Small workshops and teaching labs need a light six-axis collaborative arm with a two-finger gripper. It will tend machines, pack small parts and serve in lessons. They buy it from a dealer, whose fitter carries it in alone, bolts it to an existing bench and later exchanges faulty units without special machines. Users guide the arm by hand to teach it, from a button near the tool. A status light must be visible from all sides, and an optical receiver must look forward over the work. No cable may hang outside the arm. The control cabinet exists already.

| Need | Target or limit |
|---|---|
| Yearly volume | 600 |
| Reach, shoulder axis to tool axis, tool pointing down | 638 mm |
| Payload at the tool flange, besides the gripper | 3 kg, held continuously |
| Joint speed | 180 deg/s |
| Joint travel | endless, as far as the arm clears itself |
| Repeatability | within 1 mm |
| Load's drop if power fails at rest | 30 mm at most |
| Gripper | 90 mm opening, 30 N or more, full stroke within 3 s, keeps its hold without power |
| Mass with gripper | 12.5 kg at most |
| Footprint | within a 160 mm circle |
| Bench | four M6 on a 120 mm circle |
| Tool face | ISO 9409-1-50-4-M6 |
| Cabinet gives | 48 V DC, 15 A at most, 130 W typical; 48 V stop line; CAN |
| Surroundings | 0 to 40 °C; IP54 up to the tool flange |
| Works cost | 3,500 US dollars at most |

**Design reasoning**

**What the shoulder has to hold**

The worst case is the arm stretched level. The payload alone asks 3 × 9.81 × 0.638 = 18.8 N m at the shoulder. I estimate that the arm's own links and the gripper add 32, so J2 must hold about 51 N m. Every gram in the wrist counts here, and that decides much of what follows.

I split the reach into 280 mm of upper arm, 260 of forearm and 98.5 from J4 to the tool axis: 638.5 mm. The links lie side by side. The upper arm's middle plane is 111 mm beside the column's axis and the forearm's 22, so one passes the other. Forked joints would support each link at both ends, but need a second bearing and housing arm at every joint. I let one crossed roller bearing per joint take the tilt instead. At J1 that is under 60 N m at rest and about 85 in a brake stop of J2, against a bearing good for 100.

**One cartridge, two sizes**

Six different joints would break the cost aim at 600 arms a year. I design one drive cartridge and make it in two sizes, large for J1 to J3 and small for J4 to J6. One size would be simpler still, but a large gear and motor weigh 878 g against 432. Three of them in the wrist add 1.3 kg at about 0.57 m, or 7.5 N m at J2, which has nothing to spare.

A planetary gear with 6 arc minutes of play moves the tool 1.1 mm at full reach, more than the whole repeatability allowance. I buy strain wave units of 100:1 with the output bearing built in. At 180 deg/s the motor turns at 3,000 rpm. With 70 % efficiency the large motor gives 0.75 × 100 × 0.7 = 52 N m continuously and the small one 17. The gears are rated for an average of 51 and 11 N m, with peaks of 70 and 28, and the drives keep to those.

With 3 kg in the fingers, 285 mm from J4, that joint needs 3 × 9.81 × 0.285 = 8.4 N m, and about 10.5 of its 11 with the wrist and gripper. J5 needs about 9. J6 carries almost no weight about its own axis. J3 needs about 30 of its 51. J1 lifts nothing and only accelerates the arm.

Bolting a cartridge in by an outer flange would need 81 + 2 × 5.5 = 92 mm for the screw heads alone, and the column is 90. So the turned case of a large cartridge is shrunk into its housing, up to 0.07 mm tight, and held by eleven radial M3 screws. An 84 N m brake stop puts 84 / 0.0405 / 11 = 190 N of torque load on each, and with tilt 380 on the worst, against at least 480 N of friction. EPDM bands cover the screws. Case and housings are aluminium, so the fit keeps its grip from 0 to 40 °C. Warming the mouth to 80 °C frees it for service.

**Endless turning and the way for the cables**

A coiled cable allows a few turns and then needs unwinding. I put a 12 mm capsule slip ring in a tube through each hollow joint. It carries 20 A, above the cabinet's 15. The harness runs from board to board inside the links, with three AWG 20 cores for each pole plus stop line and CAN, and a plug at every joint. Each joint has its own round drive board. It reads a magnet ring on the rotor and an absolute one on the output, so the arm knows its posture at switch-on.

**Falling when the power goes**

A pin drops between the eight arms of a spring steel star on the rotor shaft. Keyed solid, the star would send the full shock into the gear, so it slips between two friction linings: 0.65 N m at a large rotor, 65 at the joint. The rotor can turn at most 45 degrees before the pin catches, which is 0.45 degrees at the joint. With the gripper stretched out, J2, J3 and J4 add up to (825 + 545 + 285) × 0.00785 = 13 mm. Then the star slips: 39 of J2's 56 N m pass the gear and add 0.45 × 39 / (65 − 39) = 0.68 degrees, or 10 mm. J3 and J4 slip in the same way and add 2 and 1 mm, which makes 26. The load also falls before the pin is down: in 15 ms about 0.5 × 9.81 × 0.015² = 1.1 mm, or 2.8 with the slip that follows, so the pin may take hardly longer. Four arms would let the load fall twice as far. Eight leave the pin less time to drop in: whether it catches at speed is to be tested. Oil would cut the lining's friction from 0.3 to 0.12 and the hold to 26 N m, so a shaft seal and a V-ring keep the gear's grease away. The solenoids take 2 W each, 12 of the typical 130 W.

**Housings and links**

Base, shoulder, hubs and wrist housings are gravity die castings in A356, heat-treated and milled on their seats. Milling them from solid would waste most of the block. The same hub serves three times, 1,800 a year, and one wrist housing twice. Between the castings go sawn lengths of one 6063 extrusion, 182 and 122 mm long, on spigots with screws and epoxy. A one-piece cast arm would need a mould for each length. The tube is 56 × 42 mm. At its weakest section, through the screw holes under the end band, 70 N m gives about 70,000 / 4,250 = 16 MPa, and some 50 at the holes' edges, under the alloy's fatigue strength of about 70.

The base flares from the 90 mm column to 143, just enough to sink the M6 bolts into pockets on their 120 circle. Felt rings, 2.5 mm thick in 2 mm of room, close the turning gaps. Foam gaskets lie under the ABS top cap and wrist lids. The top cap carries a red silicone light ring over nine lamps, and the receiver looks through a polycarbonate window below it.

The last barrel and the tool flange are turned from 6061. The barrel carries the hand-guiding button and an M8 socket for other tools. A plain 72 mm face would give no seat to tools that centre on the outside, so the flange steps down to a 63 mm register, 4 mm high. Its six screws don't fit outside that: they lie in 8 mm pockets, which leave three quarters of the register's round.

**A hand that holds without power**

Sliding jaws with 45 mm of stroke each need a body well over 90 mm wide. I use swinging fingers instead. Crank, inner link and fingertip form a parallelogram on 54 mm centres, so the pads stay parallel and the head is 65 mm across.

One worm between two 20-tooth bronze wheels drives both cranks. Its lead angle of 3.2 degrees is low enough for friction to lock it. With about 31 % efficiency the 0.6 N m gear motor gives 0.6 × 20 × 0.31 / 2 / 0.054 = 34 N at each pad when nearly closed, the weakest place. At a friction of 0.5 the pads carry 34 N, hardly more than a 3 kg part's 29: heavy parts need jaws shaped round them, and the pinned fingertips need threads to take these, whose places are to be worked out with the jaws. The stroke is about 1,280 degrees of worm at 540 deg/s: 2.4 s. The two body halves are the same investment casting. The hand slides onto a turned adapter, so it comes off with four small screws and one plug.

**Order of assembly and service**

Cartridges are built and tried on the bench. J1 goes into the base, then shoulder, J2, the upper arm with J3 already in its elbow, and the forearm follow, each mouth warmed and each plug made on the way. The wrist joints go into their barrels first. Each output is then screwed to the cap before it through the lid opening. The light board and top cap go on after J2, and the gripper comes last. A worn gear, motor or bearing is exchanged as a whole cartridge.

**Check against the brief**

- Reach: met, 638.5 mm.
- Payload: missed for continuous holding at full reach. J2 needs about 51 N m before seal drag, and up to 56 with the load in the fingers, against 51 rated. It is under the 70 peak, so it can be held for short spells. J2 needs a larger gear and motor, for at least 62 N m continuously, a tenth above that estimate. Such a gear is too wide for the 81 mm case, so J2 gets a third cartridge size, and the shoulder housing and the hub on it must grow. With the load in the fingers and seal drag, J4 is at the limit of its rating too: its load has to be worked out from the parts' masses, and above 11 N m it needs a stronger gear.
- Speed: met by the gearing, 3,000 rpm at the motor; to be tested under load.
- Travel: met, with no stops. With J4 folded back the fingertips, about 280 mm from its axis when open and 306 when closed, can strike the elbow at 260: the control keeps the arm clear of itself. The elbow can't fold flat: wrist and shoulder axes would then be 20 mm apart, and their radii are 36 and 45. J3 could crush a hand there with 70 / 0.26 = 270 N: the control stops the arm when a motor's current leaves what the pose needs, and backs off, so that the hand comes free. How soon it feels a hand, and a safe speed near people, are to be tested.
- Repeatability: to be tested.
- Drop: not shown. 26 mm with the slip and 2.8 before the pin is down make about 29 of 30, on an estimated load and gear efficiency. J2's new brake has to turn or slip less, within what J1's bearing takes. The drop and the pin's 15 ms are to be tested.
- Gripper: opening met, 90 mm, using the small overrun of the cranks. Stroke 2.4 s at free speed, force about 34 N and self-locking are to be tested.
- Mass: open. I budgeted 10.1 kg, but the links as sized add up to about 11.2. J2's larger drive and the housings round it may add 1.3 at most, to be checked once they are sized.
- Footprint: met, 143 of 160 mm. Bench bolts: met, four M6 on 120 mm.
- Tool face: met for screws, 31.5 mm recess and pin, and for tools that centre on the outer 63 mm register with a rim up to 4 mm deep. A deeper rim doesn't seat.
- Supply: J2 and J3 at peak torque and full speed take 2 × 70 × 3.14 / 0.7 / 48 = 13 A before copper losses, about 14.5 with them: too near 15 to call met on an estimate, even with J2's larger drive held to 70 N m as well. J1 at its peak as well would exceed 15 A, so the control holds the sum to 14.5 A by slowing all joints alike. That and the typical draw are to be tested.
- IP54 and temperature: to be tested. The gripper's finger slot is open, and lies outside the limit.
- Cost: not costed, which has to be done against the 3,500 dollars before release. The shared cartridge, the repeated castings and the sawn links serve it; J2's own cartridge and hub will add to it.
- Light: met, the 86 mm ring shows on both sides of the 56 mm upper arm even when that stands before it. Receiver: met, its window faces forward and turns with J1. Cables: met, all inside.
- Hand guiding: how lightly the arm follows is to be tested.
- Exchange of units: by band heater and hand tools. Whether a mouth comes free before the case warms too is to be tested.

**A weak shoulder and plain fingertips**

J2's larger drive, the shoulder housing and hub that grow with it, and the fingertips' threads aren't yet in the model that follows, and hold up its release.

design.py (build123d, millimetres) builds the pieces and their assembly, and ends with product, the parts list, where each made piece names the folder of its shop programs. Its other words: bodies: what moves as one, the first standing still; joins: how the copies of a body hold; joints: a tree, each at 0 in the pose drawn; stops: copies that meet at the end of a range; loops: pins that close a linkage; couples: gears, screws, belts and cables; cables: drawn only; order: each copy with the way it comes from, and how far; show: about six seconds of the product at work; stands: false if it is held, hung or bolted down; mounted: what a wall, door or bench holds; yearly: how many are made in a year; spec: the ratings, loads, sizes and flows of such a product; drives: what moves each axis; tools: tool points with their payload; tolerances: datums, sizes and fits that matter, by piece. Part 1 of 4:

FILE: design.py
"""Six-axis collaborative arm, 638 mm reach, 3 kg payload, with its 90 mm two-finger gripper."""

import functools
import math
from collections import defaultdict, namedtuple
from types import SimpleNamespace

from build123d import *


# ---------------------------------------------------------------- Axes and pose
SHOULDER_HEIGHT, UPPER_ARM, FOREARM = 216, 280, 260
WRIST_STEP, FLANGE_STEP = 98.5, 83.5  # from one wrist axis to the next, and from J5 to the flange
J1_SPLIT, J2_SPLIT = 114, 66.5  # turning gaps: above the foot, and beside the column's axis
GAP = 1  # of every joint, closed by a felt slide ring in a wider room
POSE_J2, POSE_J3, POSE_J4, POSE_J5, POSE_J6 = 30.5, 99.5, 49.5, -2, 11

# ---------------------------------------------------------------- Screws and fits
PITCH = {2: 0.4, 2.5: 0.45, 3: 0.5, 6: 1}
CLEAR = {2: 2.4, 2.5: 2.9, 3: 3.4, 6: 6.6}
KEY = {2: 1.5, 2.5: 2, 3: 2.5, 6: 5}
CAP_HEAD = {2.5: 4.5, 3: 5.5, 6: 10}  # ISO 4762
SUNK_HEAD, SINK = 2.24, 0.15  # ISO 10642 head in diameters, and how far it lies under the face
SLIP, RUN, BOND, FLATS_PLAY = 0.03, 0.03, 0.05, 0.1  # play of a spigot, of a pivot, of a bonded seat and of driving flats
TIGHT, BEARING_GRIP = 0.02, 0.01  # interference of a dowel and of a bearing ring
TRUE, LENGTH_BAND = 0.005, 0.05  # play of the seats that line a rotor up with its gear; plus or minus on the lengths that set a felt's squeeze or an air gap
LEAD_IN, EDGE = 0.5, 0.3
BAND_GRIP, LINK_BAND_GRIP, LIP_GRIP = 1.8, 1, 0.4  # how far rubber is stretched or squeezed in its seat
SEAL_FREE = 1.5  # foam is this much thicker than its gap: it is squeezed by a third
FELT_T, FELT_ROOM = 2.5, 2  # soft and PTFE-impregnated; its room is held to 0.3 either way, so it is squeezed by 8 to 32 % and drags with 0.5 N m at most
HARNESS_D, CORE_D = 4.6, 1.3  # six power cores of 0.5 mm2 (AWG 20) and three signal cores in a braid
PIN_D = 3  # clocking pins

# ---------------------------------------------------------------- Large housings and links
COLUMN_D, WALL, BAND_W, BAND_SEAT_D = 90, 3, 13, 87
MOUTH_DEPTH, MOUTH_STEP_D, MOUTH_CAST_D, MOUTH_RING = 15, 79.6, 77.4, 17  # seat of a joint cartridge
MOUTH_ROW = 8.5  # eleven radial M3 screws and a clocking pin under each band
MOUTH_FACE = (FELT_ROOM - GAP) / 2  # under its band, each mouth ends short for the felt
BASE_D, FOOT_T, FOOT_PCD, FOOT_SCREW_PCD = 143, 2, 120, 102
FOOT_PLATE_D, FOOT_PLATE_PLAY, FOOT_HOLE_D = 137, 0.6, 7  # let into the base
BASE_FLARE = [(BASE_D / 2, 0), (70.5, 11), (65.5, 25), (59.5, 36), (53.5, 46.5), (48.5, 57), (45.7, 67), (COLUMN_D / 2, 76)]
BASE_ROOM = [(66.8, 0), (66.2, 11), (61.5, 24), (55.5, 35), (49.5, 45.5), (45, 56), (42.3, 67), (41.4, 80)]  # the wall feeds the bolt bosses
POCKET_D, POCKET_DRAFT, POCKET_FLOOR, POCKET_LIP, POCKET_BOSS_D = 14.2, 3, 10, 0.7, 24
BOLT_SEAT, BOLT_SEAT_D = 9, 12
INLET_Z, INLET_FACE, INLET_SPOT_D, INLET_PAD, INLET_W = 25, 57, 22, 52.5, 25  # supply socket at the back
COLUMN_TOP, COLUMN_BLEND, TOP_BORE_D, TOP_BORE_DEPTH = 283.5, 6, 84, 4
LUG_PCD, LUG_D, LUG_DEPTH, LUG_SCREW = 76, 10, 15, 2.5  # hold the top cap; the screws' heads pass clear of its hub
WINDOW_W, WINDOW_H, WINDOW_Z, WINDOW_R, PINHOLE_D, PINHOLE_Z = 31, 11.5, 271, 1.6, 3, 260.5
VENT_L = 2  # membrane plug in the pinhole
GASKET_T, CAP_RIM, CAP_FLOOR, CAP_TOP, CAP_WALL = 2, 10.5, 8.5, 14.5, 2
RING_OD, RING_ID, LEDS, LIGHT_BOARD_D = 86, 70, 9, 83
RING_STRETCH, RING_SQUEEZE = 1.6, 0.6  # on the cap's hub and in its rim
HUB_CROWN, HUB_EDGE, HUB_ROUND, HUB_BLEND = 67, 62.5, 8, 3
LINK_PLANE, LINK_START, FOREARM_END_START = 44, 49, 89  # the link's middle above a hub's mouth; where its tube ends
Section = namedtuple("Section", "width crown corner radius")
LINK, LINK_SEAT = Section(56, 42, 35, 5), Section(53.6, 39.6, 32.9, 3.8)
LINK_BORE, SPIGOT = Section(48, 36.6, 31, 3.5), Section(47.7, 36.3, 30.7, 3.5)
SPIGOT_L, SPIGOT_BORE, LINK_SCREW_SPREAD = 25, (36, 27, 8), 13

# ---------------------------------------------------------------- Wrist
WRIST_D, CAP_CROWN, CAP_EDGE, CAP_ROUND, WRIST_BLEND, SADDLE_D = 72, 56, 52.5, 3, 3, 75
NECK_D, NECK_L, NECK_SEAT, CAP_BORE_D, BARREL_ROOM_D, SADDLE_WALL = 65, 9, 23.5, 66, 66, 3.5
FELT_SEAT_D, FELT_SEAT = 70, FELT_ROOM - GAP / 2  # the felt's room behind a cap's rim
NECK_CLOCK = 45  # turns a cartridge's plugs clear of the saddle wall and of the button
BULKHEAD, BULKHEAD_RIM, BULKHEAD_BACK, CAP_ROOM, CAP_CAST_D = 35.5, 40, 43, 49.5, 63  # wall that takes a gear's output
CABLE_HOLE_D, CABLE_SLOT_W, CABLE_WINDOW, CABLE_WINDOW_X = 16, 5, (11, 18, 4), 27  # the harness's way through that wall
GUARD_WALL, GUARD_FOOT, GUARD_SHELF, GUARD_GAP = 1.3, 11.5, 20.4, 0.8
LID_D, LID_SEAT, LID_PCD = 51, 52, 45
LID_HOLE_D, LID_GASKET_D, LID_GASKET_T, LID_POST_D = 36.5, 40, 1, 7
TAPER_END = 61  # where the forearm end has flared from the link's section to a barrel
BARREL_END, BARREL_ROW, BUTTON_AT, BUTTON_D = 77, 9.5, 64, 14
FLANGE_PILOT, FLANGE_SCREW_PCD, BARREL_ROW_ANGLE = 6.5, 65, 30
REGISTER_D, REGISTER, SCREW_POCKET_D = 63, 4, 8  # outer register of the tool face, and the pockets in it for the flange's screws
FLANGE_WEB, FLANGE_WEB_D, TOOL_THREAD, TOOL_DRILL = 4, 36, 9, 10.5  # the four M6 end blind, and take 7.5 of a screw
TOOL_JACK_D, TOOL_JACK_L, TOOL_NOSE_L, TOOL_PLUG_L, TOOL_OUTLET = 12, 7, 5, 17, (7.5, 0, 14.5)  # the gripper's socket in the flange's centre, and its plug
TOOL_PCD, TOOL_RECESS_D, TOOL_RECESS, TOOL_PIN_D = 50, 31.5, 6.5, 6  # ISO 9409-1-50-4-M6, centred by its recess; the pin hole is as deep

# ---------------------------------------------------------------- Joint cartridges: z = 0 is the gear's seat, the output looks up
LARGE = SimpleNamespace(name="Large", case_d=81, shrink=0.07, rear_d=79, rear_pcd=74.5, seat=10, lip=0, row=-3.5, row_m=3, trough_z=-6.5,
                        gear_d=80, flange=7, gear_pcd=74, screws=12, pilot_d=60, body_d=64, spline_d=43, cup_z=24, out_d=54, out_z=38, out_pcd=44,
                        stator_d=70, stack=10, winding=5, rim=2, ledge_d=67.5, gap_d=51, rotor_bore=40, rated=51, peak=70, brake_spring="Brake disc spring",
                        board_d=76, board_flat=35, brake_plug=(11.5, -28.5),
                        plugs={"bus": ("Flat connector", -24, -1.5, 270), "onward": ("Flat connector", 31, 0, 270), "motor": ("Flat motor connector", 0, 27.5, 180)})
SMALL = SimpleNamespace(name="Small", case_d=60, shrink=0.05, rear_d=59, rear_pcd=54.5, seat=25, lip=1.5, row=-6, row_m=2.5, trough_z=-9.5,
                        gear_d=60, flange=6, gear_pcd=54, screws=8, pilot_d=46, body_d=47, spline_d=35.5, cup_z=19, out_d=38, out_z=28, out_pcd=30,
                        stator_d=50, stack=8, winding=4, rim=1.6, ledge_d=48, gap_d=35, rotor_bore=26, rated=11, peak=28, brake_spring="Brake wave washer",
                        board_d=57, board_flat=27.5, brake_plug=(8.5, -20),
                        plugs={"bus": ("Upright bus connector", -22, 0, 0), "onward": ("Upright bus connector", 22, 1, 180), "motor": ("Upright motor connector", 0, 23, 270)})
RATIO, JOINT_SPEED, AIR_GAP, SLOTS, POLES = 100, 180, 0.6, 18, 20
SPLIT_Z, SMALL_SEAM_Z = 5.5, -(NECK_L + SMALL.lip)  # where the turning gap lies
PILOT_DEPTH, FRONT_BEARING_Z, WALL_Z, STACK_Z, CASE_END_Z = 2.5, -6.5, -12.5, -15.5, -33.5
GENERATOR_Z, GENERATOR_L, GENERATOR_BORE, GENERATOR_FLATS = -1.5, 7, 19, 17.5
SHAFT_BORE, ROTOR_Z, ROTOR_OVERHANG, COLLAR_Z, SHAFT_END_Z = 15, -14.5, 1, -28, -43.1
BEARING_6804, BEARING_6901, SHAFT_SEAL = (20, 32, 7), (12, 24, 6), (20, 26, 4)
SEAL_Z = FRONT_BEARING_Z + 0.5
STAR_D, STAR_T, STAR_BORE, STAR_ARMS, STAR_ROOT, STAR_TIP, STAR_FILLET = 48, 1.2, 20.3, 8, (13, 7), (20, 3), 3  # an arm's root and tip: radius, width
LINING_D, LINING_T, WASHER_D, WASHER_T, KEYWAY_W, KEYWAY_DEPTH = 28, 0.5, 32, 0.8, 3, 0.9
STAR_SPRING_H, SNAP_RING_T, PRELOAD_H, DISC_SPRING = 0.8, 1.2, 0.8, (31.7, 20.4, 0.4)
STAR_Z = COLLAR_Z - LINING_T
WASHER_Z = STAR_Z - STAR_T - LINING_T
REAR_BEARING_Z = WASHER_Z - WASHER_T - STAR_SPRING_H - SNAP_RING_T
PLATE_FRONT_Z, PLATE_BACK_Z, BOSS_END_Z, BOSS_D = -32, -37, -41.8, 35
PILLARS = {"Short pillar": 6, "Pillar": 8, "Long pillar": 10}
SHIM = (6, 3, 0.3)  # DIN 988, under each pillar of a drive board: 0 to 0.6, chosen with a depth gauge so that the nonius chip stands 0.4 +-0.1 off its ring
PILLAR_PCD, PILLAR_STUD, PILLAR_ANGLE, BRAKE_ANGLE, LEAD_ANGLE = 45, 4, 90, 30, 270
SOLENOID_D, SOLENOID_L, SOLENOID_NOSE_D, SOLENOID_NOSE_L, BRAKE_PIN_D, BRAKE_STROKE = 9, 18, 6, 3.5, 4, 3
LEAD_SLOT_W, LEAD_SLOT_DEPTH = 6, 8
TUBE_D, TUBE_FLANGE_D, TUBE_FLANGE_T, OUT_BORE, OUT_LIP = 14, 22, 2, 10, 3
OUTPUT_RING_D, OUTPUT_RING_T, OUTPUT_RING_Z, MOTOR_RING_D, MOTOR_RING_BORE, MOTOR_RING_Z = 29, 2, -46, 35, 30.5, -45.3  # the two encoders' magnet rings
RING_HUB_D, RING_HUB_L, RING_LIP, HUB_ROOM_D, HUB_ROOM_L = 15.2, 6, 0.5, 16.4, 4  # the output ring's hub, its stop on the tube's end, and its room in the rotor shaft
TUBE_END_Z = OUTPUT_RING_Z + RING_LIP
SLIP_RING_D, SLIP_RING_L, STEM_D, STEM_FLATS, STEM_END_Z = 12, 39, 6, 5, -51
COUPLING, COUPLING_LIP, COUPLING_GRIP = (12.5, 10, 2), 0.8, 0.3  # the slip ring's leads pass its hole in the board before their contacts go into the plug
JACK_D, JACK_L, PLUG_NOSE_D, PLUG_NOSE_L, PLUG_D, PLUG_L, PLUG_OUTLET = 11, 10, 7, 7, 9.5, 14.5, (7.5, 0, 11)
BOARD_T, BOARD_HOLE_D = 1.6, 2.7
BOARD_Z = PLATE_BACK_Z - SHIM[2] - PILLARS["Long pillar"]
OUT_RIM_D, OUT_PLATE_D, OUT_PLATE, OUT_PILOT, OUT_PIN_ANGLE, OUT_PIN_DEPTH = 66, 71, 5, 3, 90, 4
FLAT_CONNECTOR, FLAT_CONNECTOR_BACK, UPRIGHT_H, CONTACT_PITCH = (17, 10.5, 2.2), 3.6, 15.6, 2.5  # header and plug, mated
FLAT_MOTOR_CONNECTOR = (21, *FLAT_CONNECTOR[1:])  # 8 ways where the bus has 6, so that neither plug mates in the other's place
SIGNAL_PLUGS, AUX_PLUG = {"bus": (-26.5, -15.5), "onward": (25, 18.5)}, (-29, 13)  # on the large board, seen from behind
PHASE_PITCH, PLUG_H, TOOL_LEAD_D, INLET_L, SOCKET_L, BUTTON_L, BUTTON_THREAD = 10.5, 6, 2, 10, 6, 18, 12
TOOL_BOARD_R, TOOL_BOARD_CORNER, TOOL_PILLARS = 29, (-16, -22), [(21, -9), (-7, 21)]
TOOL_PLUGS = {"bus": (22, -3), "button": (-11, -2), "socket": (1, 17), "gripper": (5, -22)}
GRIP_PLUGS = {"supply": (21, -9), "socket": (-21, -9), "motor": (0, 21.5)}
LIGHT_PLUG = (0, 14)

# ---------------------------------------------------------------- Gripper: x runs out from the can's front face, z along the pivots
GRIP_CLOCK, CAN_D, CAN_START, CAN_END, CAN_BORE, CAN_WALL = 10, 69.5, 85, 135, 62, 5
ADAPTER_D, ADAPTER_T, ADAPTER_FLOOR, CAN_ROW, CAN_PLUG_AT = 65, 12, 8.5, 90.5, 105
SHELL_PILOT_D, SHELL_PILOT, SHELL_PCD, SHELL_SEAM = 65, 1.5, 50, 0.2
NECK_ROWS = [(5, 34.5, 34.5, 2), (6.5, 32.3, 28, 2.2), (9, 30.6, 23.5, 2.7), (13, 29.6, 21, 3.4), (20, 29.6, 19.7, 4.2), (28, 31.2, 19.3, 4.6), (37, 32.6, 19.2, 4.6)]  # x, half width, height, fullness
HEAD_X, HEAD_D, HEAD_TOP, HEAD_ROUND, HEAD_STEP_D, HEAD_STEP = 39, 65, 19.5, 5, 62, 12.5
SLOT_X, SLOT_H, HEAD_LID_D, HEAD_LID_T, RIB_END, RIB_T = 40, 10.5, 50, 1.2, 69.5, 3.5  # a rib stands between the inner links
NOSE_X, NOSE_T, NOSE_W = 55, 4.5, 24  # wall in front of the worm
SHROUD_T, SHROUD_FROM, SHROUD_TO = 2, -35, -10  # it runs on round each wheel, as far as the closed crank lets it
FLANGED_BUSH_BORE, FLANGED_BUSH_OD, FLANGED_BUSH_L, FLANGED_BUSH_FLANGE, FLANGED_BUSH_T, FLANGED_BUSH_CH = 6, 8, 4, 12, 1, 0.5  # carries the worm's tip in that wall
TIP_D = FLANGED_BUSH_BORE - 0.1
CRANK_PIVOT, LINK_PIVOT, FINGER_L, OPEN_ANGLE, WIDEST_ANGLE, OPENING = (46, 19), (64, 7), 54, 63, 68, 90
FINGER_H, FORK_H, TONGUE_H, SIDE_PLAY, WHEEL_PLAY, PAD_T = 17, 28, 7, 0.2, 0.1, 1.5
CRANK_BEND, CRANK_W, CRANK_FORK, CRANK_TONGUE, DRIVE_PIN_R, DRIVE_PIN_D = (17, 6), 8, 12.5, 8, 5.2, 3
INNER_T, FLARE_START, FLARE_END, FORK_ROOT = 6, 13, 42, 24
KNUCKLE_SLOT, FINGER_WINDOW_AT, FINGER_WINDOW_D, PAD_FROM, PAD_TO = 5.5, 10, 5.5, -6.5, 35.5
MODULE, WHEEL_TEETH, WORM_D, WORM_X, WORM_L, BACKLASH = 1, 20, 18, 38, 15.5, 0.05  # worm drive
HOB_D, WHEEL_D, WHEEL_BACKLASH, WHEEL_ROOM_D, WHEEL_ENTRY = 20, 22.8, 0.1, 25, 0.8  # the wheel's throat follows a hob a little larger than the worm, so it goes into mesh sideways
GRIP_OVERRUN = 0.7  # the cranks are driven so many degrees past each end, which takes up backlash and pivot play
MOUNT_X, MOUNT_L, MOUNT_W, MOUNT_R, MOUNT_CHAMFER, MOUNT_WALL = 14, 18, 29, 2.3, 2, 3
MOTOR_D, MOTOR_L, MOTOR_PILOT_D, MOTOR_PCD, WORM_START, WORM_SCREW_X = 22, 53.7, 12, 17, 19.8, 22.4
SHELL_SCREW, SHELL_SCREW_SEAT, PIVOT_L, DRIVE_PIN_L, KNUCKLE_PIN_L = (27, 18), 12, 30, 16, 20
GRIP_BOARD_D = 60
LEAD_ANGLE_WORM = math.degrees(math.atan(MODULE / WORM_D))
KNUCKLE = (CRANK_PIVOT[0] - LINK_PIVOT[0], CRANK_PIVOT[1] - LINK_PIVOT[1])  # seen from the fingertip's inner pivot
PAD_FACE = round(LINK_PIVOT[1] + FINGER_L * math.sin(math.radians(WIDEST_ANGLE)) - OPENING / 2, 1)
GRIP_TRAVEL = round(OPEN_ANGLE - math.degrees(math.asin((PAD_FACE - LINK_PIVOT[1]) / FINGER_L)) - 0.1, 1)

UP = (Align.CENTER, Align.CENTER, Align.MIN)
DOWN = (Align.CENTER, Align.CENTER, Align.MAX)
FLIP = Rot(180, 0, 0)


# ================================================================ Places, sketches and holes
def frame(origin, x, z):
    return Location(Plane(origin, x_dir=x, z_dir=z))


def polar(radius, angle):
    return radius * math.cos(math.radians(angle)), radius * math.sin(math.radians(angle))


def bolt_circle(pcd, count, z, start=0):
    """Places round the axis, looking up."""
    return [Rot(0, 0, start + 360 * k / count) * Pos(pcd / 2, 0, z) for k in range(count)]


def round_about(d, count, z, start=0):
    """Places on a diameter, looking outward."""
    return [spot * Rot(0, 90, 0) for spot in bolt_circle(d, count, z, start)]


def flipped(spots):
    return [spot * FLIP for spot in spots]


def outline(profile):
    """A turned profile of (diameter, z) or (diameter, z, chamfer) as points (radius, z)."""
    corners, points = [Vector(p[0] / 2, p[1]) for p in profile], []
    for k, (p, here) in enumerate(zip(profile, corners)):
        sides = (corners[k - 1], corners[(k + 1) % len(corners)])
        points += [here + (side - here).normalized() * p[2] for side in sides] if len(p) > 2 else [here]
    return [(p.X, p.Y) for p in points]


def half_section(profile):
    with BuildSketch(Plane.XZ) as section:
        with BuildLine():
            Polyline(*outline(profile), close=True)
        make_face()
    return section.sketch


def domed_section(d, bottom, edge, crown, radius):
    """Half of a drum with a crowned end and a rounded rim. It lies toward -x, so that its seam misses the link."""
    with BuildSketch(Plane.XZ) as section:
        with BuildLine():
            Polyline((0, crown), (0, bottom), (-d / 2, bottom), (-d / 2, edge))
            TangentArc((0, crown), (-d / 2, edge), tangent=(-1, 0))
        make_face()
        fillet(section.vertices().group_by(Axis.X)[0].sort_by(Axis.Y)[-1], radius)
    return section.sketch


def rounded_polygon(corners):
    """A face through corners (x, y, radius)."""
    with BuildSketch() as face:
        with BuildLine():
            Polyline(*[c[:2] for c in corners], close=True)
        make_face()
        for x, y, radius in corners:
            if radius:
                fillet(face.vertices().sort_by_distance((x, y, 0))[0], radius)
    return face.sketch


def link_section(s):
    """Two flat narrow sides and two crowned wide ones."""
    w, c = s.width / 2, s.corner / 2
    with BuildSketch() as section:
        with BuildLine():
            for side in (1, -1):
                ThreePointArc((-w * side, c * side), (0, s.crown / 2 * side), (w * side, c * side))
                Line((w * side, c * side), (w * side, -c * side))
        make_face()
        fillet(section.vertices(), s.radius)
    return section.sketch


def across(x, z=0):
    """The plane of a link's section, x along the link."""
    return Plane((x, 0, z), x_dir=(0, 1, 0), z_dir=(1, 0, 0))


Drilling = namedtuple("Drilling", "spot d depth sink tap tap_depth pitch kind", defaults=(0, 0, 0, 0, "drill"))  # it runs toward the spot's -z


def clearance(spots, m, depth):
    return [Drilling(spot, CLEAR[m], depth) for spot in spots]


def countersunk(spots, m, depth):
    return [Drilling(spot, CLEAR[m], depth, sink=round(SUNK_HEAD * m + 2 * SINK, 2)) for spot in spots]


def tapped(spots, m, depth, pitch=0):
    pitch = pitch or PITCH[m]
    return [Drilling(spot, round(m - pitch, 2), round(depth + 3 * pitch, 2), tap=m, tap_depth=depth, pitch=pitch) for spot in spots]


def reamed(spots, d, depth):
    return [Drilling(spot, d, depth, kind="ream") for spot in spots]


def chamfered(spots, d):
    """A lead-in at the far end of a reamed hole."""
    return [Drilling(spot, d, EDGE, kind="chamfer") for spot in spots]


def both_ends(spots, d, length):
    """Reamed through, with a lead-in at each end."""
    return reamed(spots, d, length + 0.5) + chamfered([spot * Pos(0, 0, -length) * FLIP for spot in spots], d)


def spot_faced(spots, d, depth):
    return [Drilling(spot, d, depth, kind="flat") for spot in spots]


def pilot_drill(d):
    return round(d, 1) - 0.2


@functools.cache
def hole_shape(d, depth, sink, tap, tap_depth, pitch, kind):
    if tap:
        wall = [(tap, 1), (tap, -tap_depth), (d, -tap_depth), (d, -depth)]
    elif sink:
        wall = [(sink + 2, 1), (d, (d - sink) / 2), (d, -depth)]
    elif kind == "ream":
        wall = [(d + 2 * EDGE, 1), (d + 2 * EDGE, 0), (d, -EDGE), (d, -depth), (pilot_drill(d), -depth), (pilot_drill(d), -depth - 0.6)]
    elif kind == "chamfer":
        wall = [(d + 2 * EDGE, 1), (d + 2 * EDGE, 0), (d, -depth)]
    else:
        wall = [(d, 1), (d, -depth)]
    point = 0 if kind in ("flat", "chamfer") else 0.3 * wall[-1][0]
    with BuildPart() as shape:
        revolve(half_section([(0, 1), *wall, (0, wall[-1][1] - point)]), Axis.Z)
    return shape.part


def holes(drillings):
    return [hole.spot * hole_shape(*hole[1:]) for hole in drillings]


def turned_part(profile, drillings=()):
    with BuildPart() as piece:
        revolve(half_section(profile), Axis.Z)
        if drillings:
            add(holes(drillings), mode=Mode.SUBTRACT)
    return piece.part


def ring_part(od, bore, low, high):
    return turned_part([(bore, low), (od, low), (od, high), (bore, high)])


# ================================================================ Joint cartridge
def gear_spots(s, z):
    return bolt_circle(s.gear_pcd, s.screws, z, 180 / s.screws)


def output_spots(s, z):
    return bolt_circle(s.out_pcd, s.screws, z, 180 / s.screws)


def row_spots(s, d, z):
    """Between the gear's screws; the clocking pin has the first place."""
    return round_about(d, s.screws, z)[1:]


def output_pin_spots(s, z):
    return bolt_circle(s.out_pcd, 1, z, OUT_PIN_ANGLE)


def rear_spots(s, z):
    return flipped(bolt_circle(s.rear_pcd, 3, z))


def pillar_spots(z):
    return flipped(bolt_circle(PILLAR_PCD, 3, z, PILLAR_ANGLE))


def barrel_row_spots(d, z, start=BARREL_ROW_ANGLE):
    return round_about(d, 6, z, start)


BRAKE_SPOT = flipped(bolt_circle(PILLAR_PCD, 1, PLATE_BACK_Z, BRAKE_ANGLE))[0]


def motor_housing_profile(s):
    tight = s.case_d + s.shrink
    front = [(s.case_d + 3, 0, EDGE), (s.case_d + 3, -s.lip), (tight, -s.lip)] if s.lip else [(tight, 0, EDGE)]
    return [(SHAFT_SEAL[1], -PILOT_DEPTH, EDGE), (s.pilot_d, -PILOT_DEPTH), (s.pilot_d, 0, EDGE), *front, (tight, -s.seat, 0.2), (s.rear_d, -s.seat),
            (s.rear_d, CASE_END_Z, EDGE), (s.stator_d + BOND, CASE_END_Z, EDGE), (s.stator_d + BOND, STACK_Z), (s.ledge_d, STACK_Z), (s.ledge_d, WALL_Z),
            (BEARING_6804[1] - BEARING_GRIP, WALL_Z, EDGE), (BEARING_6804[1] - BEARING_GRIP, FRONT_BEARING_Z), (28, FRONT_BEARING_Z), (28, SEAL_Z), (SHAFT_SEAL[1], SEAL_Z)]


def motor_housing_holes(s):
    second_row = tapped(barrel_row_spots(s.case_d, SMALL_SEAM_Z - BARREL_ROW, NECK_CLOCK - BARREL_ROW_ANGLE), 2.5, 6) if s is SMALL else []
    return (tapped(gear_spots(s, 0), 3, 7) + tapped(rear_spots(s, CASE_END_Z), 2.5, 5.5) + tapped(row_spots(s, s.case_d, s.row), s.row_m, 8)
            + reamed(round_about(s.case_d, 1, s.row), PIN_D - TIGHT, 4) + second_row)


def make_motor_housing(s):
    with BuildPart() as housing:
        revolve(half_section(motor_housing_profile(s)), Axis.Z)
        add(ring_part(s.ledge_d, BOSS_D, WALL_Z, s.trough_z), mode=Mode.SUBTRACT)  # room for the windings round the bearing's boss
        with Locations(*bolt_circle(s.stator_d + 4, 1, CASE_END_Z, LEAD_ANGLE)):  # way for the motor leads past the brake star
            Box(12, LEAD_SLOT_W, LEAD_SLOT_DEPTH, align=UP, mode=Mode.SUBTRACT)
        add(holes(motor_housing_holes(s)), mode=Mode.SUBTRACT)
    return housing.part


def rear_plate_profile(s):
    floor = REAR_BEARING_Z - BEARING_6804[2] - PRELOAD_H
    return [(26, floor), (BEARING_6804[1] + TRUE, floor), (BEARING_6804[1] + TRUE, PLATE_FRONT_Z, EDGE), (s.stator_d + BOND - TRUE, PLATE_FRONT_Z, EDGE), (s.stator_d + BOND - TRUE, CASE_END_Z),
            (s.rear_d, CASE_END_Z), (s.rear_d, PLATE_BACK_Z, 0.2), (BOSS_D, PLATE_BACK_Z), (BOSS_D, BOSS_END_Z, EDGE), (26, BOSS_END_Z)]


def rear_plate_holes(s):
    return clearance(rear_spots(s, PLATE_BACK_Z), 2.5, 5.5) + tapped(pillar_spots(PLATE_BACK_Z), 2.5, 6) + tapped([BRAKE_SPOT], SOLENOID_NOSE_D, 6, 0.5)


def make_rear_plate(s):
    with BuildPart() as plate:
        revolve(half_section(rear_plate_profile(s)), Axis.Z)
        with BuildSketch(Plane.XY.offset(PLATE_BACK_Z)):  # notch for the motor leads
            with Locations(*bolt_circle(s.stator_d + 12, 1, 0, LEAD_ANGLE)):
                SlotCenterToCenter(10, LEAD_SLOT_W)
        extrude(amount=PLATE_FRONT_Z - PLATE_BACK_Z, mode=Mode.SUBTRACT)
        if s is SMALL:  # the solenoid's thread would break out of the pilot
            with BuildSketch(Plane.XY.offset(CASE_END_Z)):
                with Locations(*bolt_circle(PILLAR_PCD + 10, 1, 0, BRAKE_ANGLE)):
                    SlotCenterToCenter(10, SOLENOID_NOSE_D + 1)
            extrude(amount=PLATE_FRONT_Z - CASE_END_Z, mode=Mode.SUBTRACT)
        add(holes(rear_plate_holes(s)), mode=Mode.SUBTRACT)
    return plate.part


def rotor_end(s):
    return ROTOR_Z - s.stack - 2 * ROTOR_OVERHANG


def rotor_shaft_profile(s):
    """The seal's track is a little under the journal, so that the front bearing passes it freely."""
    seat, track, top, shoulder = BEARING_6804[0] + BEARING_GRIP, SHAFT_SEAL[0] - BOND, GENERATOR_Z + GENERATOR_L, FRONT_BEARING_Z - BEARING_6804[2]
    step = [(s.rotor_bore + 2, rotor_end(s) - 1), (LINING_D, rotor_end(s) - 1)] if s.rotor_bore + 2 > LINING_D else []
    return [(SHAFT_BORE, top), (GENERATOR_BORE - TRUE, top, EDGE), (GENERATOR_BORE - TRUE, GENERATOR_Z), (track, GENERATOR_Z, 0.2), (track, SEAL_Z), (seat, FRONT_BEARING_Z),
            (seat, shoulder), (23, shoulder), (23, ROTOR_Z), (s.rotor_bore - SLIP, ROTOR_Z, EDGE), (s.rotor_bore - SLIP, rotor_end(s)), (s.rotor_bore + 2, rotor_end(s)), *step,
            (LINING_D, COLLAR_Z), (seat, COLLAR_Z), (seat, SHAFT_END_Z, EDGE), (HUB_ROOM_D, SHAFT_END_Z, EDGE), (HUB_ROOM_D, SHAFT_END_Z + HUB_ROOM_L), (SHAFT_BORE, SHAFT_END_Z + HUB_ROOM_L)]


KEYWAY_FLOOR, KEYWAY_END_Z = BEARING_6804[0] / 2 - KEYWAY_DEPTH, WASHER_Z - 0.3
SNAP_GROOVE = (19.2, REAR_BEARING_Z, 1.3)  # for a snap ring SW 20: diameter, lower flank, width


def make_rotor_shaft(s):
    with BuildPart() as shaft:
        revolve(half_section(rotor_shaft_profile(s)), Axis.Z)
        add(ring_part(22, SNAP_GROOVE[0], SNAP_GROOVE[1], SNAP_GROOVE[1] + SNAP_GROOVE[2]), mode=Mode.SUBTRACT)
        with Locations(*bolt_circle(GENERATOR_FLATS - FLATS_PLAY + 4, 2, GENERATOR_Z)):  # two flats drive the wave generator
            Box(4, 20, GENERATOR_L, align=UP, mode=Mode.SUBTRACT)
        with BuildSketch(across(KEYWAY_FLOOR, SHAFT_END_Z)):  # keyway for the brake washer
            SlotCenterToCenter(2 * (KEYWAY_END_Z - SHAFT_END_Z), KEYWAY_W, rotation=90)
        extrude(amount=2, mode=Mode.SUBTRACT)
    return shaft.part


def output_flange_profile():
    s, step = LARGE, OUT_STEP_Z
    low, top, tight = s.flange + 3.5, s.out_z + OUT_PLATE, s.case_d + s.shrink
    return [(CABLE_HOLE_D, top, 1), (OUT_PLATE_D, top, 1), (OUT_PLATE_D, step), (tight, step, 0.2), (tight, low, EDGE), (OUT_RIM_D, low, EDGE),
            (OUT_RIM_D, s.out_z - OUT_PILOT), (s.out_d, s.out_z - OUT_PILOT, EDGE), (s.out_d, s.out_z), (CABLE_HOLE_D, s.out_z)]


OUT_ROW_Z, OUT_STEP_Z = SPLIT_Z + GAP / 2 + MOUTH_ROW, SPLIT_Z + GAP / 2 + MOUTH_DEPTH


def output_flange_holes():
    s, top = LARGE, LARGE.out_z + OUT_PLATE
    return (clearance(output_spots(s, top), 3, OUT_PLATE + 0.5) + both_ends(output_pin_spots(s, top), PIN_D + RUN, OUT_PLATE)
            + tapped(row_spots(s, s.case_d, OUT_ROW_Z), 3, 8.5) + reamed(round_about(s.case_d, 1, OUT_ROW_Z), PIN_D - TIGHT, 4))


def make_output_flange():
    with BuildPart() as flange:
        revolve(half_section(output_flange_profile()), Axis.Z)
        add(holes(output_flange_holes()), mode=Mode.SUBTRACT)
    return flange.part


TUBE_OD, TUBE_BORE, TUBE_SEAT_D = TUBE_D - SLIP, JACK_D + 2 * BOND, SLIP_RING_D + 2 * BOND


def tube_top(s):
    """The lip of the gear's output, on which the socket stops."""
    return s.out_z - OUT_LIP


def cable_tube_profile(s):
    """Its flange holds it square on the floor of the gear's cup, and it touches nothing of the rotor. The bore only narrows from the tail, so socket and slip ring go in ready wired."""
    top, seat, flange = tube_top(s) - EDGE, TUBE_END_Z + SLIP_RING_L, s.cup_z - TUBE_FLANGE_T
    return [(TUBE_BORE, top, 0.2), (TUBE_OD, top, EDGE), (TUBE_OD, s.cup_z), (TUBE_FLANGE_D, s.cup_z, EDGE), (TUBE_FLANGE_D, flange, EDGE), (TUBE_OD, flange), (TUBE_OD, TUBE_END_Z, 0.2),
            (TUBE_SEAT_D, TUBE_END_Z, 0.2), (TUBE_SEAT_D, seat), (TUBE_BORE, seat + 0.3 * (TUBE_SEAT_D - TUBE_BORE))]


def make_cable_tube(s):
    with BuildPart() as tube:
        revolve(half_section(cable_tube_profile(s)), Axis.Z)
    return tube.part


def make_brake_star():
    """Light, and its tapered arms spring: one that meets the pin at 3000 rpm takes up the star's 74 mJ with 730 N."""
    (root, root_w), (tip, tip_w) = STAR_ROOT, STAR_TIP
    flank = [(0, root_w / 2), (root, root_w / 2), (tip, tip_w / 2), (STAR_D / 2, tip_w / 2)]
    with BuildPart() as star:
        with BuildSketch() as blank:
            Circle(LINING_D / 2)
            with PolarLocations(0, STAR_ARMS):
                Polygon(*[(x, -y) for x, y in flank], *flank[::-1], align=None)
            fillet(blank.vertices().filter_by(lambda v: math.hypot(v.X, v.Y) < root + 2), STAR_FILLET)
            Circle(STAR_BORE / 2, mode=Mode.SUBTRACT)
        extrude(amount=STAR_T)
    return star.part


def make_brake_washer():
    """Its tab lies in the shaft's keyway, so that the star slips on both linings and the spring never turns."""
    with BuildPart() as washer:
        with BuildSketch():
            Circle(WASHER_D / 2)
            Circle(STAR_BORE / 2, mode=Mode.SUBTRACT)
            with Locations((KEYWAY_FLOOR + 0.15, 0)):
                Rectangle(3, KEYWAY_W - 0.3, align=(Align.MIN, Align.CENTER))
        extrude(amount=WASHER_T)
    return washer.part


def make_drive_board(s):
    """Seen from behind: its parts look away from the motor, its encoder chips toward the magnet rings."""
    with BuildPart() as board:
        with BuildSketch():
            Circle(s.board_d / 2)
            with Locations((0, s.board_flat)):  # the motor leads pass here
                Rectangle(s.board_d, 10, align=(Align.CENTER, Align.MIN), mode=Mode.SUBTRACT)
            with PolarLocations(PILLAR_PCD / 2, 1, -BRAKE_ANGLE):
                Circle(SOLENOID_D / 2 + 0.5, mode=Mode.SUBTRACT)
                if s is SMALL:
                    Rectangle(10, SOLENOID_D + 1, align=(Align.MIN, Align.CENTER), mode=Mode.SUBTRACT)
            RectangleRounded(*COUPLING, mode=Mode.SUBTRACT)
            with PolarLocations(PILLAR_PCD / 2, 3, -PILLAR_ANGLE):
                Circle(BOARD_HOLE_D / 2, mode=Mode.SUBTRACT)
        extrude(amount=BOARD_T)
    return board.part


def stem_section():
    with BuildSketch() as stem:
        Circle(STEM_D / 2)
        Rectangle(STEM_D + 1, STEM_FLATS, mode=Mode.INTERSECT)
    return stem.sketch


def coupling_outline(more):
    with BuildSketch() as rim:
        RectangleRounded(COUPLING[0] + 2 * more, COUPLING[1] + 2 * more, COUPLING[2] + more)
    return rim.sketch


def make_slip_ring_coupling():
    """A soft grommet in the board, slit to go round the leads. It turns the slip ring's stem by its flats, and lets it float and slide."""
    with BuildPart() as grommet:
        extrude(coupling_outline(COUPLING_GRIP / 2), BOARD_T)
        extrude(Plane.XY.offset(BOARD_T) * coupling_outline(COUPLING_LIP), COUPLING_LIP)
        extrude(coupling_outline(COUPLING_LIP / 2), -COUPLING_LIP)
        extrude(stem_section(), 5, both=True, mode=Mode.SUBTRACT)
        Box(10, 1.2, 10, align=(Align.MIN, Align.CENTER, Align.CENTER), mode=Mode.SUBTRACT)
    return grommet.part


def make_flat_connector(width, length, height):
    """Header and plug, mated; the leads leave toward -y."""
    with BuildPart() as connector:
        with Locations((0, FLAT_CONNECTOR_BACK, 0)):
            Box(width, length, height, align=(Align.CENTER, Align.MAX, Align.MIN))
        with Locations(*[(side * width / 2, FLAT_CONNECTOR_BACK - length, 0) for side in (1, -1)]):
            Box(3, 6, height, align=UP, mode=Mode.SUBTRACT)
    return connector.part


def make_upright_connector(rows, ways):
    """Header and plug, mated; the latch looks toward -x."""
    with BuildPart() as connector:
        with Locations((1.25, 0, 0)):
            Box(rows * CONTACT_PITCH + 1.4, ways * CONTACT_PITCH + 1, UPRIGHT_H, align=UP)
        with Locations((-rows * CONTACT_PITCH / 2 - 0.7, 0, 4)):
            Box(2.5, 4, UPRIGHT_H - 5, align=UP)
    return connector.part


def make_gear_housing(s):
    top, cup = s.out_z - OUT_PILOT - 2, s.cup_z - 0.3
    return turned_part([(s.spline_d + 0.4, -2), (s.pilot_d - TRUE, -2, EDGE), (s.pilot_d - TRUE, 0), (s.gear_d, 0, EDGE), (s.gear_d, s.flange, EDGE), (s.body_d, s.flange),
                        (s.body_d, top, LEAD_IN), (s.out_d + 0.6, top), (s.out_d + 0.6, cup), (s.spline_d + 0.4, cup)], clearance(gear_spots(s, s.flange), 3, s.flange))


def make_gear_output(s):
    profile = [(s.spline_d - 1, GENERATOR_Z), (s.spline_d, GENERATOR_Z), (s.spline_d, s.cup_z), (s.out_d - 0.02, s.cup_z), (s.out_d - 0.02, s.out_z, LEAD_IN), (OUT_BORE, s.out_z, LEAD_IN),
               (OUT_BORE, tube_top(s)), (TUBE_D, tube_top(s)), (TUBE_D, s.cup_z, EDGE), (s.spline_d - 1, s.cup_z)]
    pin = output_pin_spots(s, s.out_z)
    return turned_part(profile, spot_faced(output_spots(s, s.out_z), 3, 7) + spot_faced(pin, PIN_D, OUT_PIN_DEPTH) + chamfered(pin, PIN_D))


def make_wave_generator(s):
    with BuildPart() as generator:
        with Locations((0, 0, GENERATOR_Z)):
            Cylinder(s.spline_d / 2 - 0.7, GENERATOR_L, align=UP)
        with BuildSketch(Plane.XY.offset(GENERATOR_Z)):
            Circle(GENERATOR_BORE / 2)
            Rectangle(GENERATOR_FLATS, GENERATOR_BORE + 1, mode=Mode.INTERSECT)
        extrude(amount=GENERATOR_L, mode=Mode.SUBTRACT)
        add(ring_part(s.spline_d - 4, s.spline_d - 9, GENERATOR_Z, GENERATOR_Z + 1), mode=Mode.SUBTRACT)  # between the races of its thin bearing
    return generator.part


def stator_slots(s):
    inner, outer = s.gap_d / 2 + 1.6, s.stator_d / 2 - s.rim - 0.6
    with BuildSketch(Plane.XY.offset(STACK_Z)) as slots:
        with PolarLocations((inner + outer) / 2, SLOTS):
            Rectangle(outer - inner, 0.09 * s.gap_d)
    return slots.sketch


def make_stator(s):
    with BuildPart() as stack:
        add(ring_part(s.stator_d, s.gap_d, STACK_Z - s.stack, STACK_Z))
        extrude(stator_slots(s), -s.stack, mode=Mode.SUBTRACT)
        with Locations(*bolt_circle(s.gap_d, SLOTS, STACK_Z)):
            Box(4, 1.2, s.stack, align=DOWN, mode=Mode.SUBTRACT)
    return stack.part


def make_windings(s):
    outer, inner, low = s.stator_d - 2 * s.rim, s.gap_d + 2.6, STACK_Z - s.stack
    with BuildPart() as windings:
        extrude(stator_slots(s), -s.stack)
        for face, end in ((STACK_Z, STACK_Z + s.winding), (low, low - s.winding)):
            revolve(half_section([(inner, face), (outer, face), (outer, end, 1.2), (inner, end, 1.2)]), Axis.Z)
    return windings.part


def make_rotor(s):
    with BuildPart() as rotor:
        add(ring_part(s.gap_d - 2 * AIR_GAP, s.rotor_bore, rotor_end(s), ROTOR_Z))
        with Locations(*bolt_circle(s.gap_d - 2 * AIR_GAP, POLES, ROTOR_Z)):
            Box(3, 0.5, ROTOR_Z - rotor_end(s), align=DOWN, mode=Mode.SUBTRACT)
    return rotor.part


def make_inner_ring(size):
    bore, od, width = size
    return ring_part(bore + 0.32 * (od - bore), bore, 0, width)


def make_outer_ring(size):
    bore, od, width = size
    inner = bore + 0.32 * (od - bore) + 0.4
    return turned_part([(inner, 0), (od, 0, EDGE), (od, width, EDGE), (inner, width)])


def make_snap_ring(groove, od, thickness):
    with BuildPart() as clip:
        with BuildSketch():
            Circle(od / 2)
            Circle(groove / 2, mode=Mode.SUBTRACT)
            with Locations((od / 2, 0)):
                Rectangle(od / 2, 2, mode=Mode.SUBTRACT)
        extrude(amount=thickness)
    return clip.part

def make_shaft_seal():
    """Its back lies on z = 0, its lip looks toward the gear's grease."""
    bore, od, width = SHAFT_SEAL
    return turned_part([(bore + 1, 0), (od + 0.3, 0, EDGE), (od + 0.3, width), (od - 1.6, width), (od - 1.6, 1), (bore + 2.6, 1), (bore + 1.2, width - 0.5), (bore - LIP_GRIP, width - 1)])


def make_v_ring():
    """It grips the cable tube; its lip runs on the wave generator's face, at z = 0."""
    bore = TUBE_OD - LIP_GRIP
    return turned_part([(bore, 1.6), (15, 1.6), (20, -LIP_GRIP / 2), (20.8, 0.5), (17, 2), (20, 2), (20, 3.2), (17, 4.5), (bore, 4.5)])


def make_motor_encoder_ring():
    top, bore, web = REAR_BEARING_Z - BEARING_6804[2], BEARING_6804[0] + BOND, BOSS_END_Z - 0.5
    return turned_part([(bore, top), (23.4, top), (23.4, web), (MOTOR_RING_D, web), (MOTOR_RING_D, MOTOR_RING_Z), (MOTOR_RING_BORE, MOTOR_RING_Z), (MOTOR_RING_BORE, SHAFT_END_Z), (bore, SHAFT_END_Z)])


def make_output_encoder_ring():
    """Its hub is bonded on the cable tube, and its lip stops on the tube's end."""
    face, back, top, lip_d = OUTPUT_RING_Z, OUTPUT_RING_Z + OUTPUT_RING_T, OUTPUT_RING_Z + RING_HUB_L, SLIP_RING_D + 0.4
    return turned_part([(lip_d, face), (OUTPUT_RING_D, face), (OUTPUT_RING_D, back), (RING_HUB_D, back), (RING_HUB_D, top), (TUBE_D, top, 0.2), (TUBE_D, TUBE_END_Z), (lip_d, TUBE_END_Z)])


def make_slip_ring_case():
    top, d, bore = TUBE_END_Z + SLIP_RING_L, SLIP_RING_D, STEM_D + 0.2
    return turned_part([(bore, TUBE_END_Z), (d, TUBE_END_Z), (d, top, EDGE), (0, top), (0, top - 2), (bore, top - 2)])


def make_slip_ring_rotor():
    with BuildPart() as rotor:
        revolve(half_section([(0, TUBE_END_Z), (STEM_D, TUBE_END_Z), (STEM_D, TUBE_END_Z + SLIP_RING_L - 2.1), (0, TUBE_END_Z + SLIP_RING_L - 2.1)]), Axis.Z)
        extrude(Plane.XY.offset(TUBE_END_Z) * stem_section(), STEM_END_Z - TUBE_END_Z)
        chamfer(rotor.faces().sort_by(Axis.Z)[0].edges(), EDGE)
    return rotor.part


def plug_nose():
    """A flat keys it."""
    with BuildSketch() as nose:
        Circle(PLUG_NOSE_D / 2)
        with Locations((PLUG_NOSE_D / 2, 0)):
            Rectangle(2, PLUG_NOSE_D, mode=Mode.SUBTRACT)
    return nose.sketch


def make_joint_socket():
    """Its face lies on z = 0."""
    with BuildPart() as socket:
        revolve(half_section([(0, -JACK_L), (JACK_D, -JACK_L), (JACK_D, 0, 0.2), (0, 0)]), Axis.Z)
        extrude(plug_nose(), -PLUG_NOSE_L - 0.5, mode=Mode.SUBTRACT)
    return socket.part


def make_flange_socket():
    """Its face lies on z = 0, its collar against the back of the flange's web."""
    with BuildPart() as socket:
        revolve(half_section([(0, -TOOL_JACK_L), (TOOL_JACK_D + 3, -TOOL_JACK_L, EDGE), (TOOL_JACK_D + 3, -FLANGE_WEB), (TOOL_JACK_D - BOND, -FLANGE_WEB), (TOOL_JACK_D - BOND, 0, EDGE), (0, 0)]), Axis.Z)
        extrude(plug_nose(), -TOOL_NOSE_L - 0.5, mode=Mode.SUBTRACT)
    return socket.part


def make_elbow_plug(length, nose, outlet, lead_d):
    """It stands on z = 0, and its lead leaves along x."""
    reach, _, height = outlet
    with BuildPart() as elbow:
        revolve(half_section([(0, 0), (PLUG_D, 0), (PLUG_D, length, LEAD_IN), (0, length)]), Axis.Z)
        extrude(plug_nose(), -nose)
        chamfer(elbow.faces().sort_by(Axis.Z)[0].edges(), EDGE)
        with BuildSketch(across(0, height)):
            Circle(lead_d / 2 + 0.4)
        extrude(amount=reach)
    return elbow.part


def make_disc_spring():
    """As it sits: its rim presses on the keyed washer, its bore on the snap ring."""
    od, bore, thickness = DISC_SPRING
    return turned_part([(bore, 0), (od, STAR_SPRING_H - thickness), (od, STAR_SPRING_H), (bore, thickness)])


def make_solenoid():
    """Seated on z = 0, its threaded nose in the plate."""
    bore, room, stop = BRAKE_PIN_D + 0.1, BRAKE_PIN_D + 1.6, 4 - BRAKE_STROKE
    return turned_part([(bore, -SOLENOID_NOSE_L), (SOLENOID_NOSE_D, -SOLENOID_NOSE_L, EDGE), (SOLENOID_NOSE_D, 0), (SOLENOID_D, 0), (SOLENOID_D, SOLENOID_L, LEAD_IN), (0, SOLENOID_L),
                        (0, 13), (room, 13), (room, stop), (bore, stop)])


def make_brake_pin():
    """Drawn pulled back, as it is under power; the solenoid's own spring pushes it between the star's arms, whose blow bends it with 500 MPa."""
    return turned_part([(0, -5.9), (BRAKE_PIN_D, -5.9, EDGE), (BRAKE_PIN_D, 4), (BRAKE_PIN_D + 1.5, 4), (BRAKE_PIN_D + 1.5, 13), (0, 13)])


# ================================================================ Large housings: a mouth lies at z = 0 and runs in along +z
MOUTH_SEAT = [(LARGE.case_d, MOUTH_FACE + LEAD_IN), (LARGE.case_d, MOUTH_DEPTH), (MOUTH_STEP_D, MOUTH_DEPTH), (MOUTH_STEP_D, MOUTH_RING + 2)]
MOUTH_BORE = [(0, -1), (COLUMN_D + 2, -1), (COLUMN_D + 2, MOUTH_FACE), (LARGE.case_d + 2 * LEAD_IN, MOUTH_FACE), *MOUTH_SEAT, (0, MOUTH_RING + 2)]
CLOCK_SLOT_W, CLOCK_SLOT_PAST, CLOCK_SLOT_R = PIN_D + 0.05, 2, 1


def mouth_spots():
    return row_spots(LARGE, BAND_SEAT_D, MOUTH_ROW)


def mouth_holes(mouth):
    return countersunk([mouth * spot for spot in mouth_spots()], 3, 4)


def clock_slot(d, depth, face=0):
    """Takes a cartridge's clocking pin; its mouth is chamfered, and its root is round because the ring is stretched."""
    half, end = CLOCK_SLOT_W / 2, depth + CLOCK_SLOT_PAST
    flank = [(half + LEAD_IN, -1), (half + LEAD_IN, face), (half, face + LEAD_IN), (half, end)]
    with BuildPart() as slot:
        with BuildSketch(across(d / 2 - 2)) as section:
            Polygon(*flank, *[(-y, z) for y, z in flank[::-1]], align=None)
            fillet(section.vertices().group_by(Axis.Y)[-1], CLOCK_SLOT_R)
        extrude(amount=7)
    return slot.part


@functools.cache
def mouth_cuts():
    with BuildPart() as cuts:
        revolve(half_section(MOUTH_BORE), Axis.Z)
        add(ring_part(COLUMN_D + 4, BAND_SEAT_D, -1, BAND_W))
        add(clock_slot(LARGE.case_d, MOUTH_ROW, MOUTH_FACE))
    return cuts.part


def mouth_ring():
    """The thickening inside a mouth, as cast."""
    return turned_part([(MOUTH_CAST_D, -12), (COLUMN_D - 4, -12), (COLUMN_D - 4, MOUTH_RING + 6), (MOUTH_CAST_D, MOUTH_RING)])


BASE_TOP = J1_SPLIT - GAP / 2
BASE_MOUTH = frame((0, 0, BASE_TOP), (0, 1, 0), (0, 0, -1))
INLET_SPOT = frame((0, INLET_FACE, INLET_Z), (1, 0, 0), (0, 1, 0))


def foot_spots(pcd, z):
    return bolt_circle(pcd, 4, z, 45)


def base_skin():
    with BuildPart() as skin:
        with BuildSketch(Plane.XZ):
            with BuildLine():
                Spline(*BASE_FLARE, tangents=((-0.035, 1), (0, 1)))
                Polyline(BASE_FLARE[-1], (COLUMN_D / 2, BASE_TOP), (0, BASE_TOP), (0, 0), BASE_FLARE[0])
            make_face()
        revolve(axis=Axis.Z)
        with BuildSketch(Plane.XY.offset(POCKET_FLOOR)):
            with Locations(*foot_spots(FOOT_PCD, 0)):
                Circle(POCKET_D / 2)
        extrude(amount=50, taper=-POCKET_DRAFT, mode=Mode.SUBTRACT)
        fillet(skin.edges(Select.NEW), POCKET_LIP)
        with BuildSketch(Plane.XY.offset(INLET_Z - INLET_W / 2)):  # niche for the socket
            with Locations((0, INLET_FACE + 1.5)):
                RectangleRounded(INLET_W + 2, 24, 2, align=(Align.CENTER, Align.MIN))
        extrude(amount=40, taper=-1.5, mode=Mode.SUBTRACT)
    return skin.part


def base_room():
    """The inside, round the bolt bosses and the socket's pad"""
    ring = BASE_TOP - MOUTH_RING
    with BuildPart() as room:
        with BuildSketch(Plane.XZ):
            with BuildLine():
                Spline(*BASE_ROOM, tangents=((-0.05, 1), (-0.04, 1)))
                Polyline(BASE_ROOM[-1], (41, ring - 3.5), (MOUTH_CAST_D / 2 + 0.1, ring), (MOUTH_CAST_D / 2 - 0.5, BASE_TOP + 2), (0, BASE_TOP + 2), (0, 0), BASE_ROOM[0])
            make_face()
        revolve(axis=Axis.Z)
        with Locations(*foot_spots(FOOT_PCD, 0)):
            Cone(POCKET_BOSS_D / 2 - 0.5, POCKET_BOSS_D / 2 + 1.5, 66, align=UP, mode=Mode.SUBTRACT)
        with BuildSketch(Plane.XY.offset(INLET_Z - INLET_W / 2 - 4)):
            with Locations((0, INLET_PAD)):
                RectangleRounded(INLET_W + 9, 24, 5, align=(Align.CENTER, Align.MIN))
        extrude(amount=45, taper=-2, mode=Mode.SUBTRACT)
    return room.part


def base_holes():
    return (spot_faced(foot_spots(FOOT_PCD, POCKET_FLOOR), BOLT_SEAT_D, POCKET_FLOOR - BOLT_SEAT) + clearance(flipped(foot_spots(FOOT_PCD, FOOT_T)), 6, BOLT_SEAT - FOOT_T + 0.5)
            + tapped(flipped(foot_spots(FOOT_SCREW_PCD, FOOT_T)), 2.5, 7) + spot_faced([INLET_SPOT * Pos(0, 0, 2)], INLET_SPOT_D, 2) + tapped([INLET_SPOT], 16, 10, 1.5) + mouth_holes(BASE_MOUTH))


def make_base():
    with BuildPart() as base:
        add(base_skin())
        add(base_room(), mode=Mode.SUBTRACT)
        Cylinder((FOOT_PLATE_D + FOOT_PLATE_PLAY) / 2, FOOT_T, align=UP, mode=Mode.SUBTRACT)
        add(BASE_MOUTH * mouth_cuts(), mode=Mode.SUBTRACT)
        add(holes(base_holes()), mode=Mode.SUBTRACT)
    return base.part


def foot_plate_holes():
    return countersunk(flipped(foot_spots(FOOT_SCREW_PCD, 0)), 2.5, 3)


def make_foot_plate():
    """Closes the base from below"""
    with BuildPart() as plate:
        with BuildSketch():
            Circle(FOOT_PLATE_D / 2)
            with Locations(*foot_spots(FOOT_PCD, 0)):
                Circle(FOOT_HOLE_D / 2, mode=Mode.SUBTRACT)
        extrude(amount=FOOT_T)
        add(holes(foot_plate_holes()), mode=Mode.SUBTRACT)
    return plate.part


COLUMN_FOOT = J1_SPLIT + GAP / 2
COLUMN_MOUTH = frame((0, 0, COLUMN_FOOT), (0, 1, 0), (0, 0, 1))
BRANCH_MOUTH = frame((-J2_SPLIT + GAP / 2, 0, SHOULDER_HEIGHT), (0, 0, 1), (1, 0, 0))
LUG_TOP = COLUMN_TOP - TOP_BORE_DEPTH
WINDOW_PLANE = Plane((0, 0, WINDOW_Z), x_dir=(1, 0, 0), z_dir=(0, -1, 0))
VENT_SPOT = frame((0, -COLUMN_D / 2, PINHOLE_Z), (1, 0, 0), (0, -1, 0))


def lug_spots(z):
    return bolt_circle(LUG_PCD, 3, z, 90)


@functools.cache
def shoulder_skin():
    with BuildPart() as skin:
        with Locations((0, 0, COLUMN_FOOT)):
            Cylinder(COLUMN_D / 2, COLUMN_TOP - COLUMN_FOOT, align=UP)
        with Locations(BRANCH_MOUTH):
            Cylinder(COLUMN_D / 2 - 0.1, J2_SPLIT - GAP / 2, align=UP)
        fillet(skin.edges().filter_by(lambda e: e.geom_type not in (GeomType.LINE, GeomType.CIRCLE)), COLUMN_BLEND)
    return skin.part


@functools.cache
def shoulder_room():
    inside = COLUMN_D / 2 - WALL
    with BuildPart() as room:
        with Locations((0, 0, COLUMN_FOOT - 10)):
            Cylinder(inside, COLUMN_TOP - COLUMN_FOOT + 20, align=UP)
        add(COLUMN_MOUTH * mouth_ring(), mode=Mode.SUBTRACT)
        add(BRANCH_MOUTH * turned_part([(0, -10), (MOUTH_CAST_D, -10), (MOUTH_CAST_D, MOUTH_RING), (2 * inside - 1, MOUTH_RING + 3.5), (2 * inside - 1, J2_SPLIT), (0, J2_SPLIT)]))
        with BuildSketch(Plane.XY.offset(COLUMN_TOP - LUG_DEPTH)):
            with Locations(*bolt_circle(LUG_PCD + 6, 3, 0, 90)):
                SlotCenterToCenter(6, LUG_D)
        extrude(amount=LUG_DEPTH - 2, mode=Mode.SUBTRACT)
    return room.part


def shoulder_holes():
    return mouth_holes(COLUMN_MOUTH) + mouth_holes(BRANCH_MOUTH) + tapped(lug_spots(LUG_TOP), LUG_SCREW, 12) + [Drilling(VENT_SPOT, PINHOLE_D, WALL + 1)]


def make_shoulder():
    with BuildPart() as shoulder:
        add(shoulder_skin())
        add(shoulder_room(), mode=Mode.SUBTRACT)
        add([COLUMN_MOUTH * mouth_cuts(), BRANCH_MOUTH * mouth_cuts()], mode=Mode.SUBTRACT)
        with Locations((0, 0, LUG_TOP)):
            Cylinder(TOP_BORE_D / 2, TOP_BORE_DEPTH, align=UP, mode=Mode.SUBTRACT)
        with BuildSketch(WINDOW_PLANE.offset(30)):
            RectangleRounded(WINDOW_W, WINDOW_H, WINDOW_R)
        extrude(amount=20, mode=Mode.SUBTRACT)
        add(holes(shoulder_holes()), mode=Mode.SUBTRACT)
    return shoulder.part


def window_block(width, height, radius, start, end):
    """It narrows outward by its draft."""
    with BuildPart() as block:
        with BuildSketch(Plane.XZ.offset(start)):
            RectangleRounded(width, height, radius)
        extrude(amount=end - start, taper=1)
    return block.part


WINDOW_FLANGE_D, WINDOW_BACK_D = COLUMN_D - 2 * WALL, COLUMN_D - 2 * WALL - 3


def window_hollow():
    with BuildPart() as hollow:
        add(window_block(WINDOW_W - 3.4, WINDOW_H - 3.4, 1, 34, 46))
        Cylinder(COLUMN_D / 2 - 1.8, 20, mode=Mode.INTERSECT)
    return hollow.part
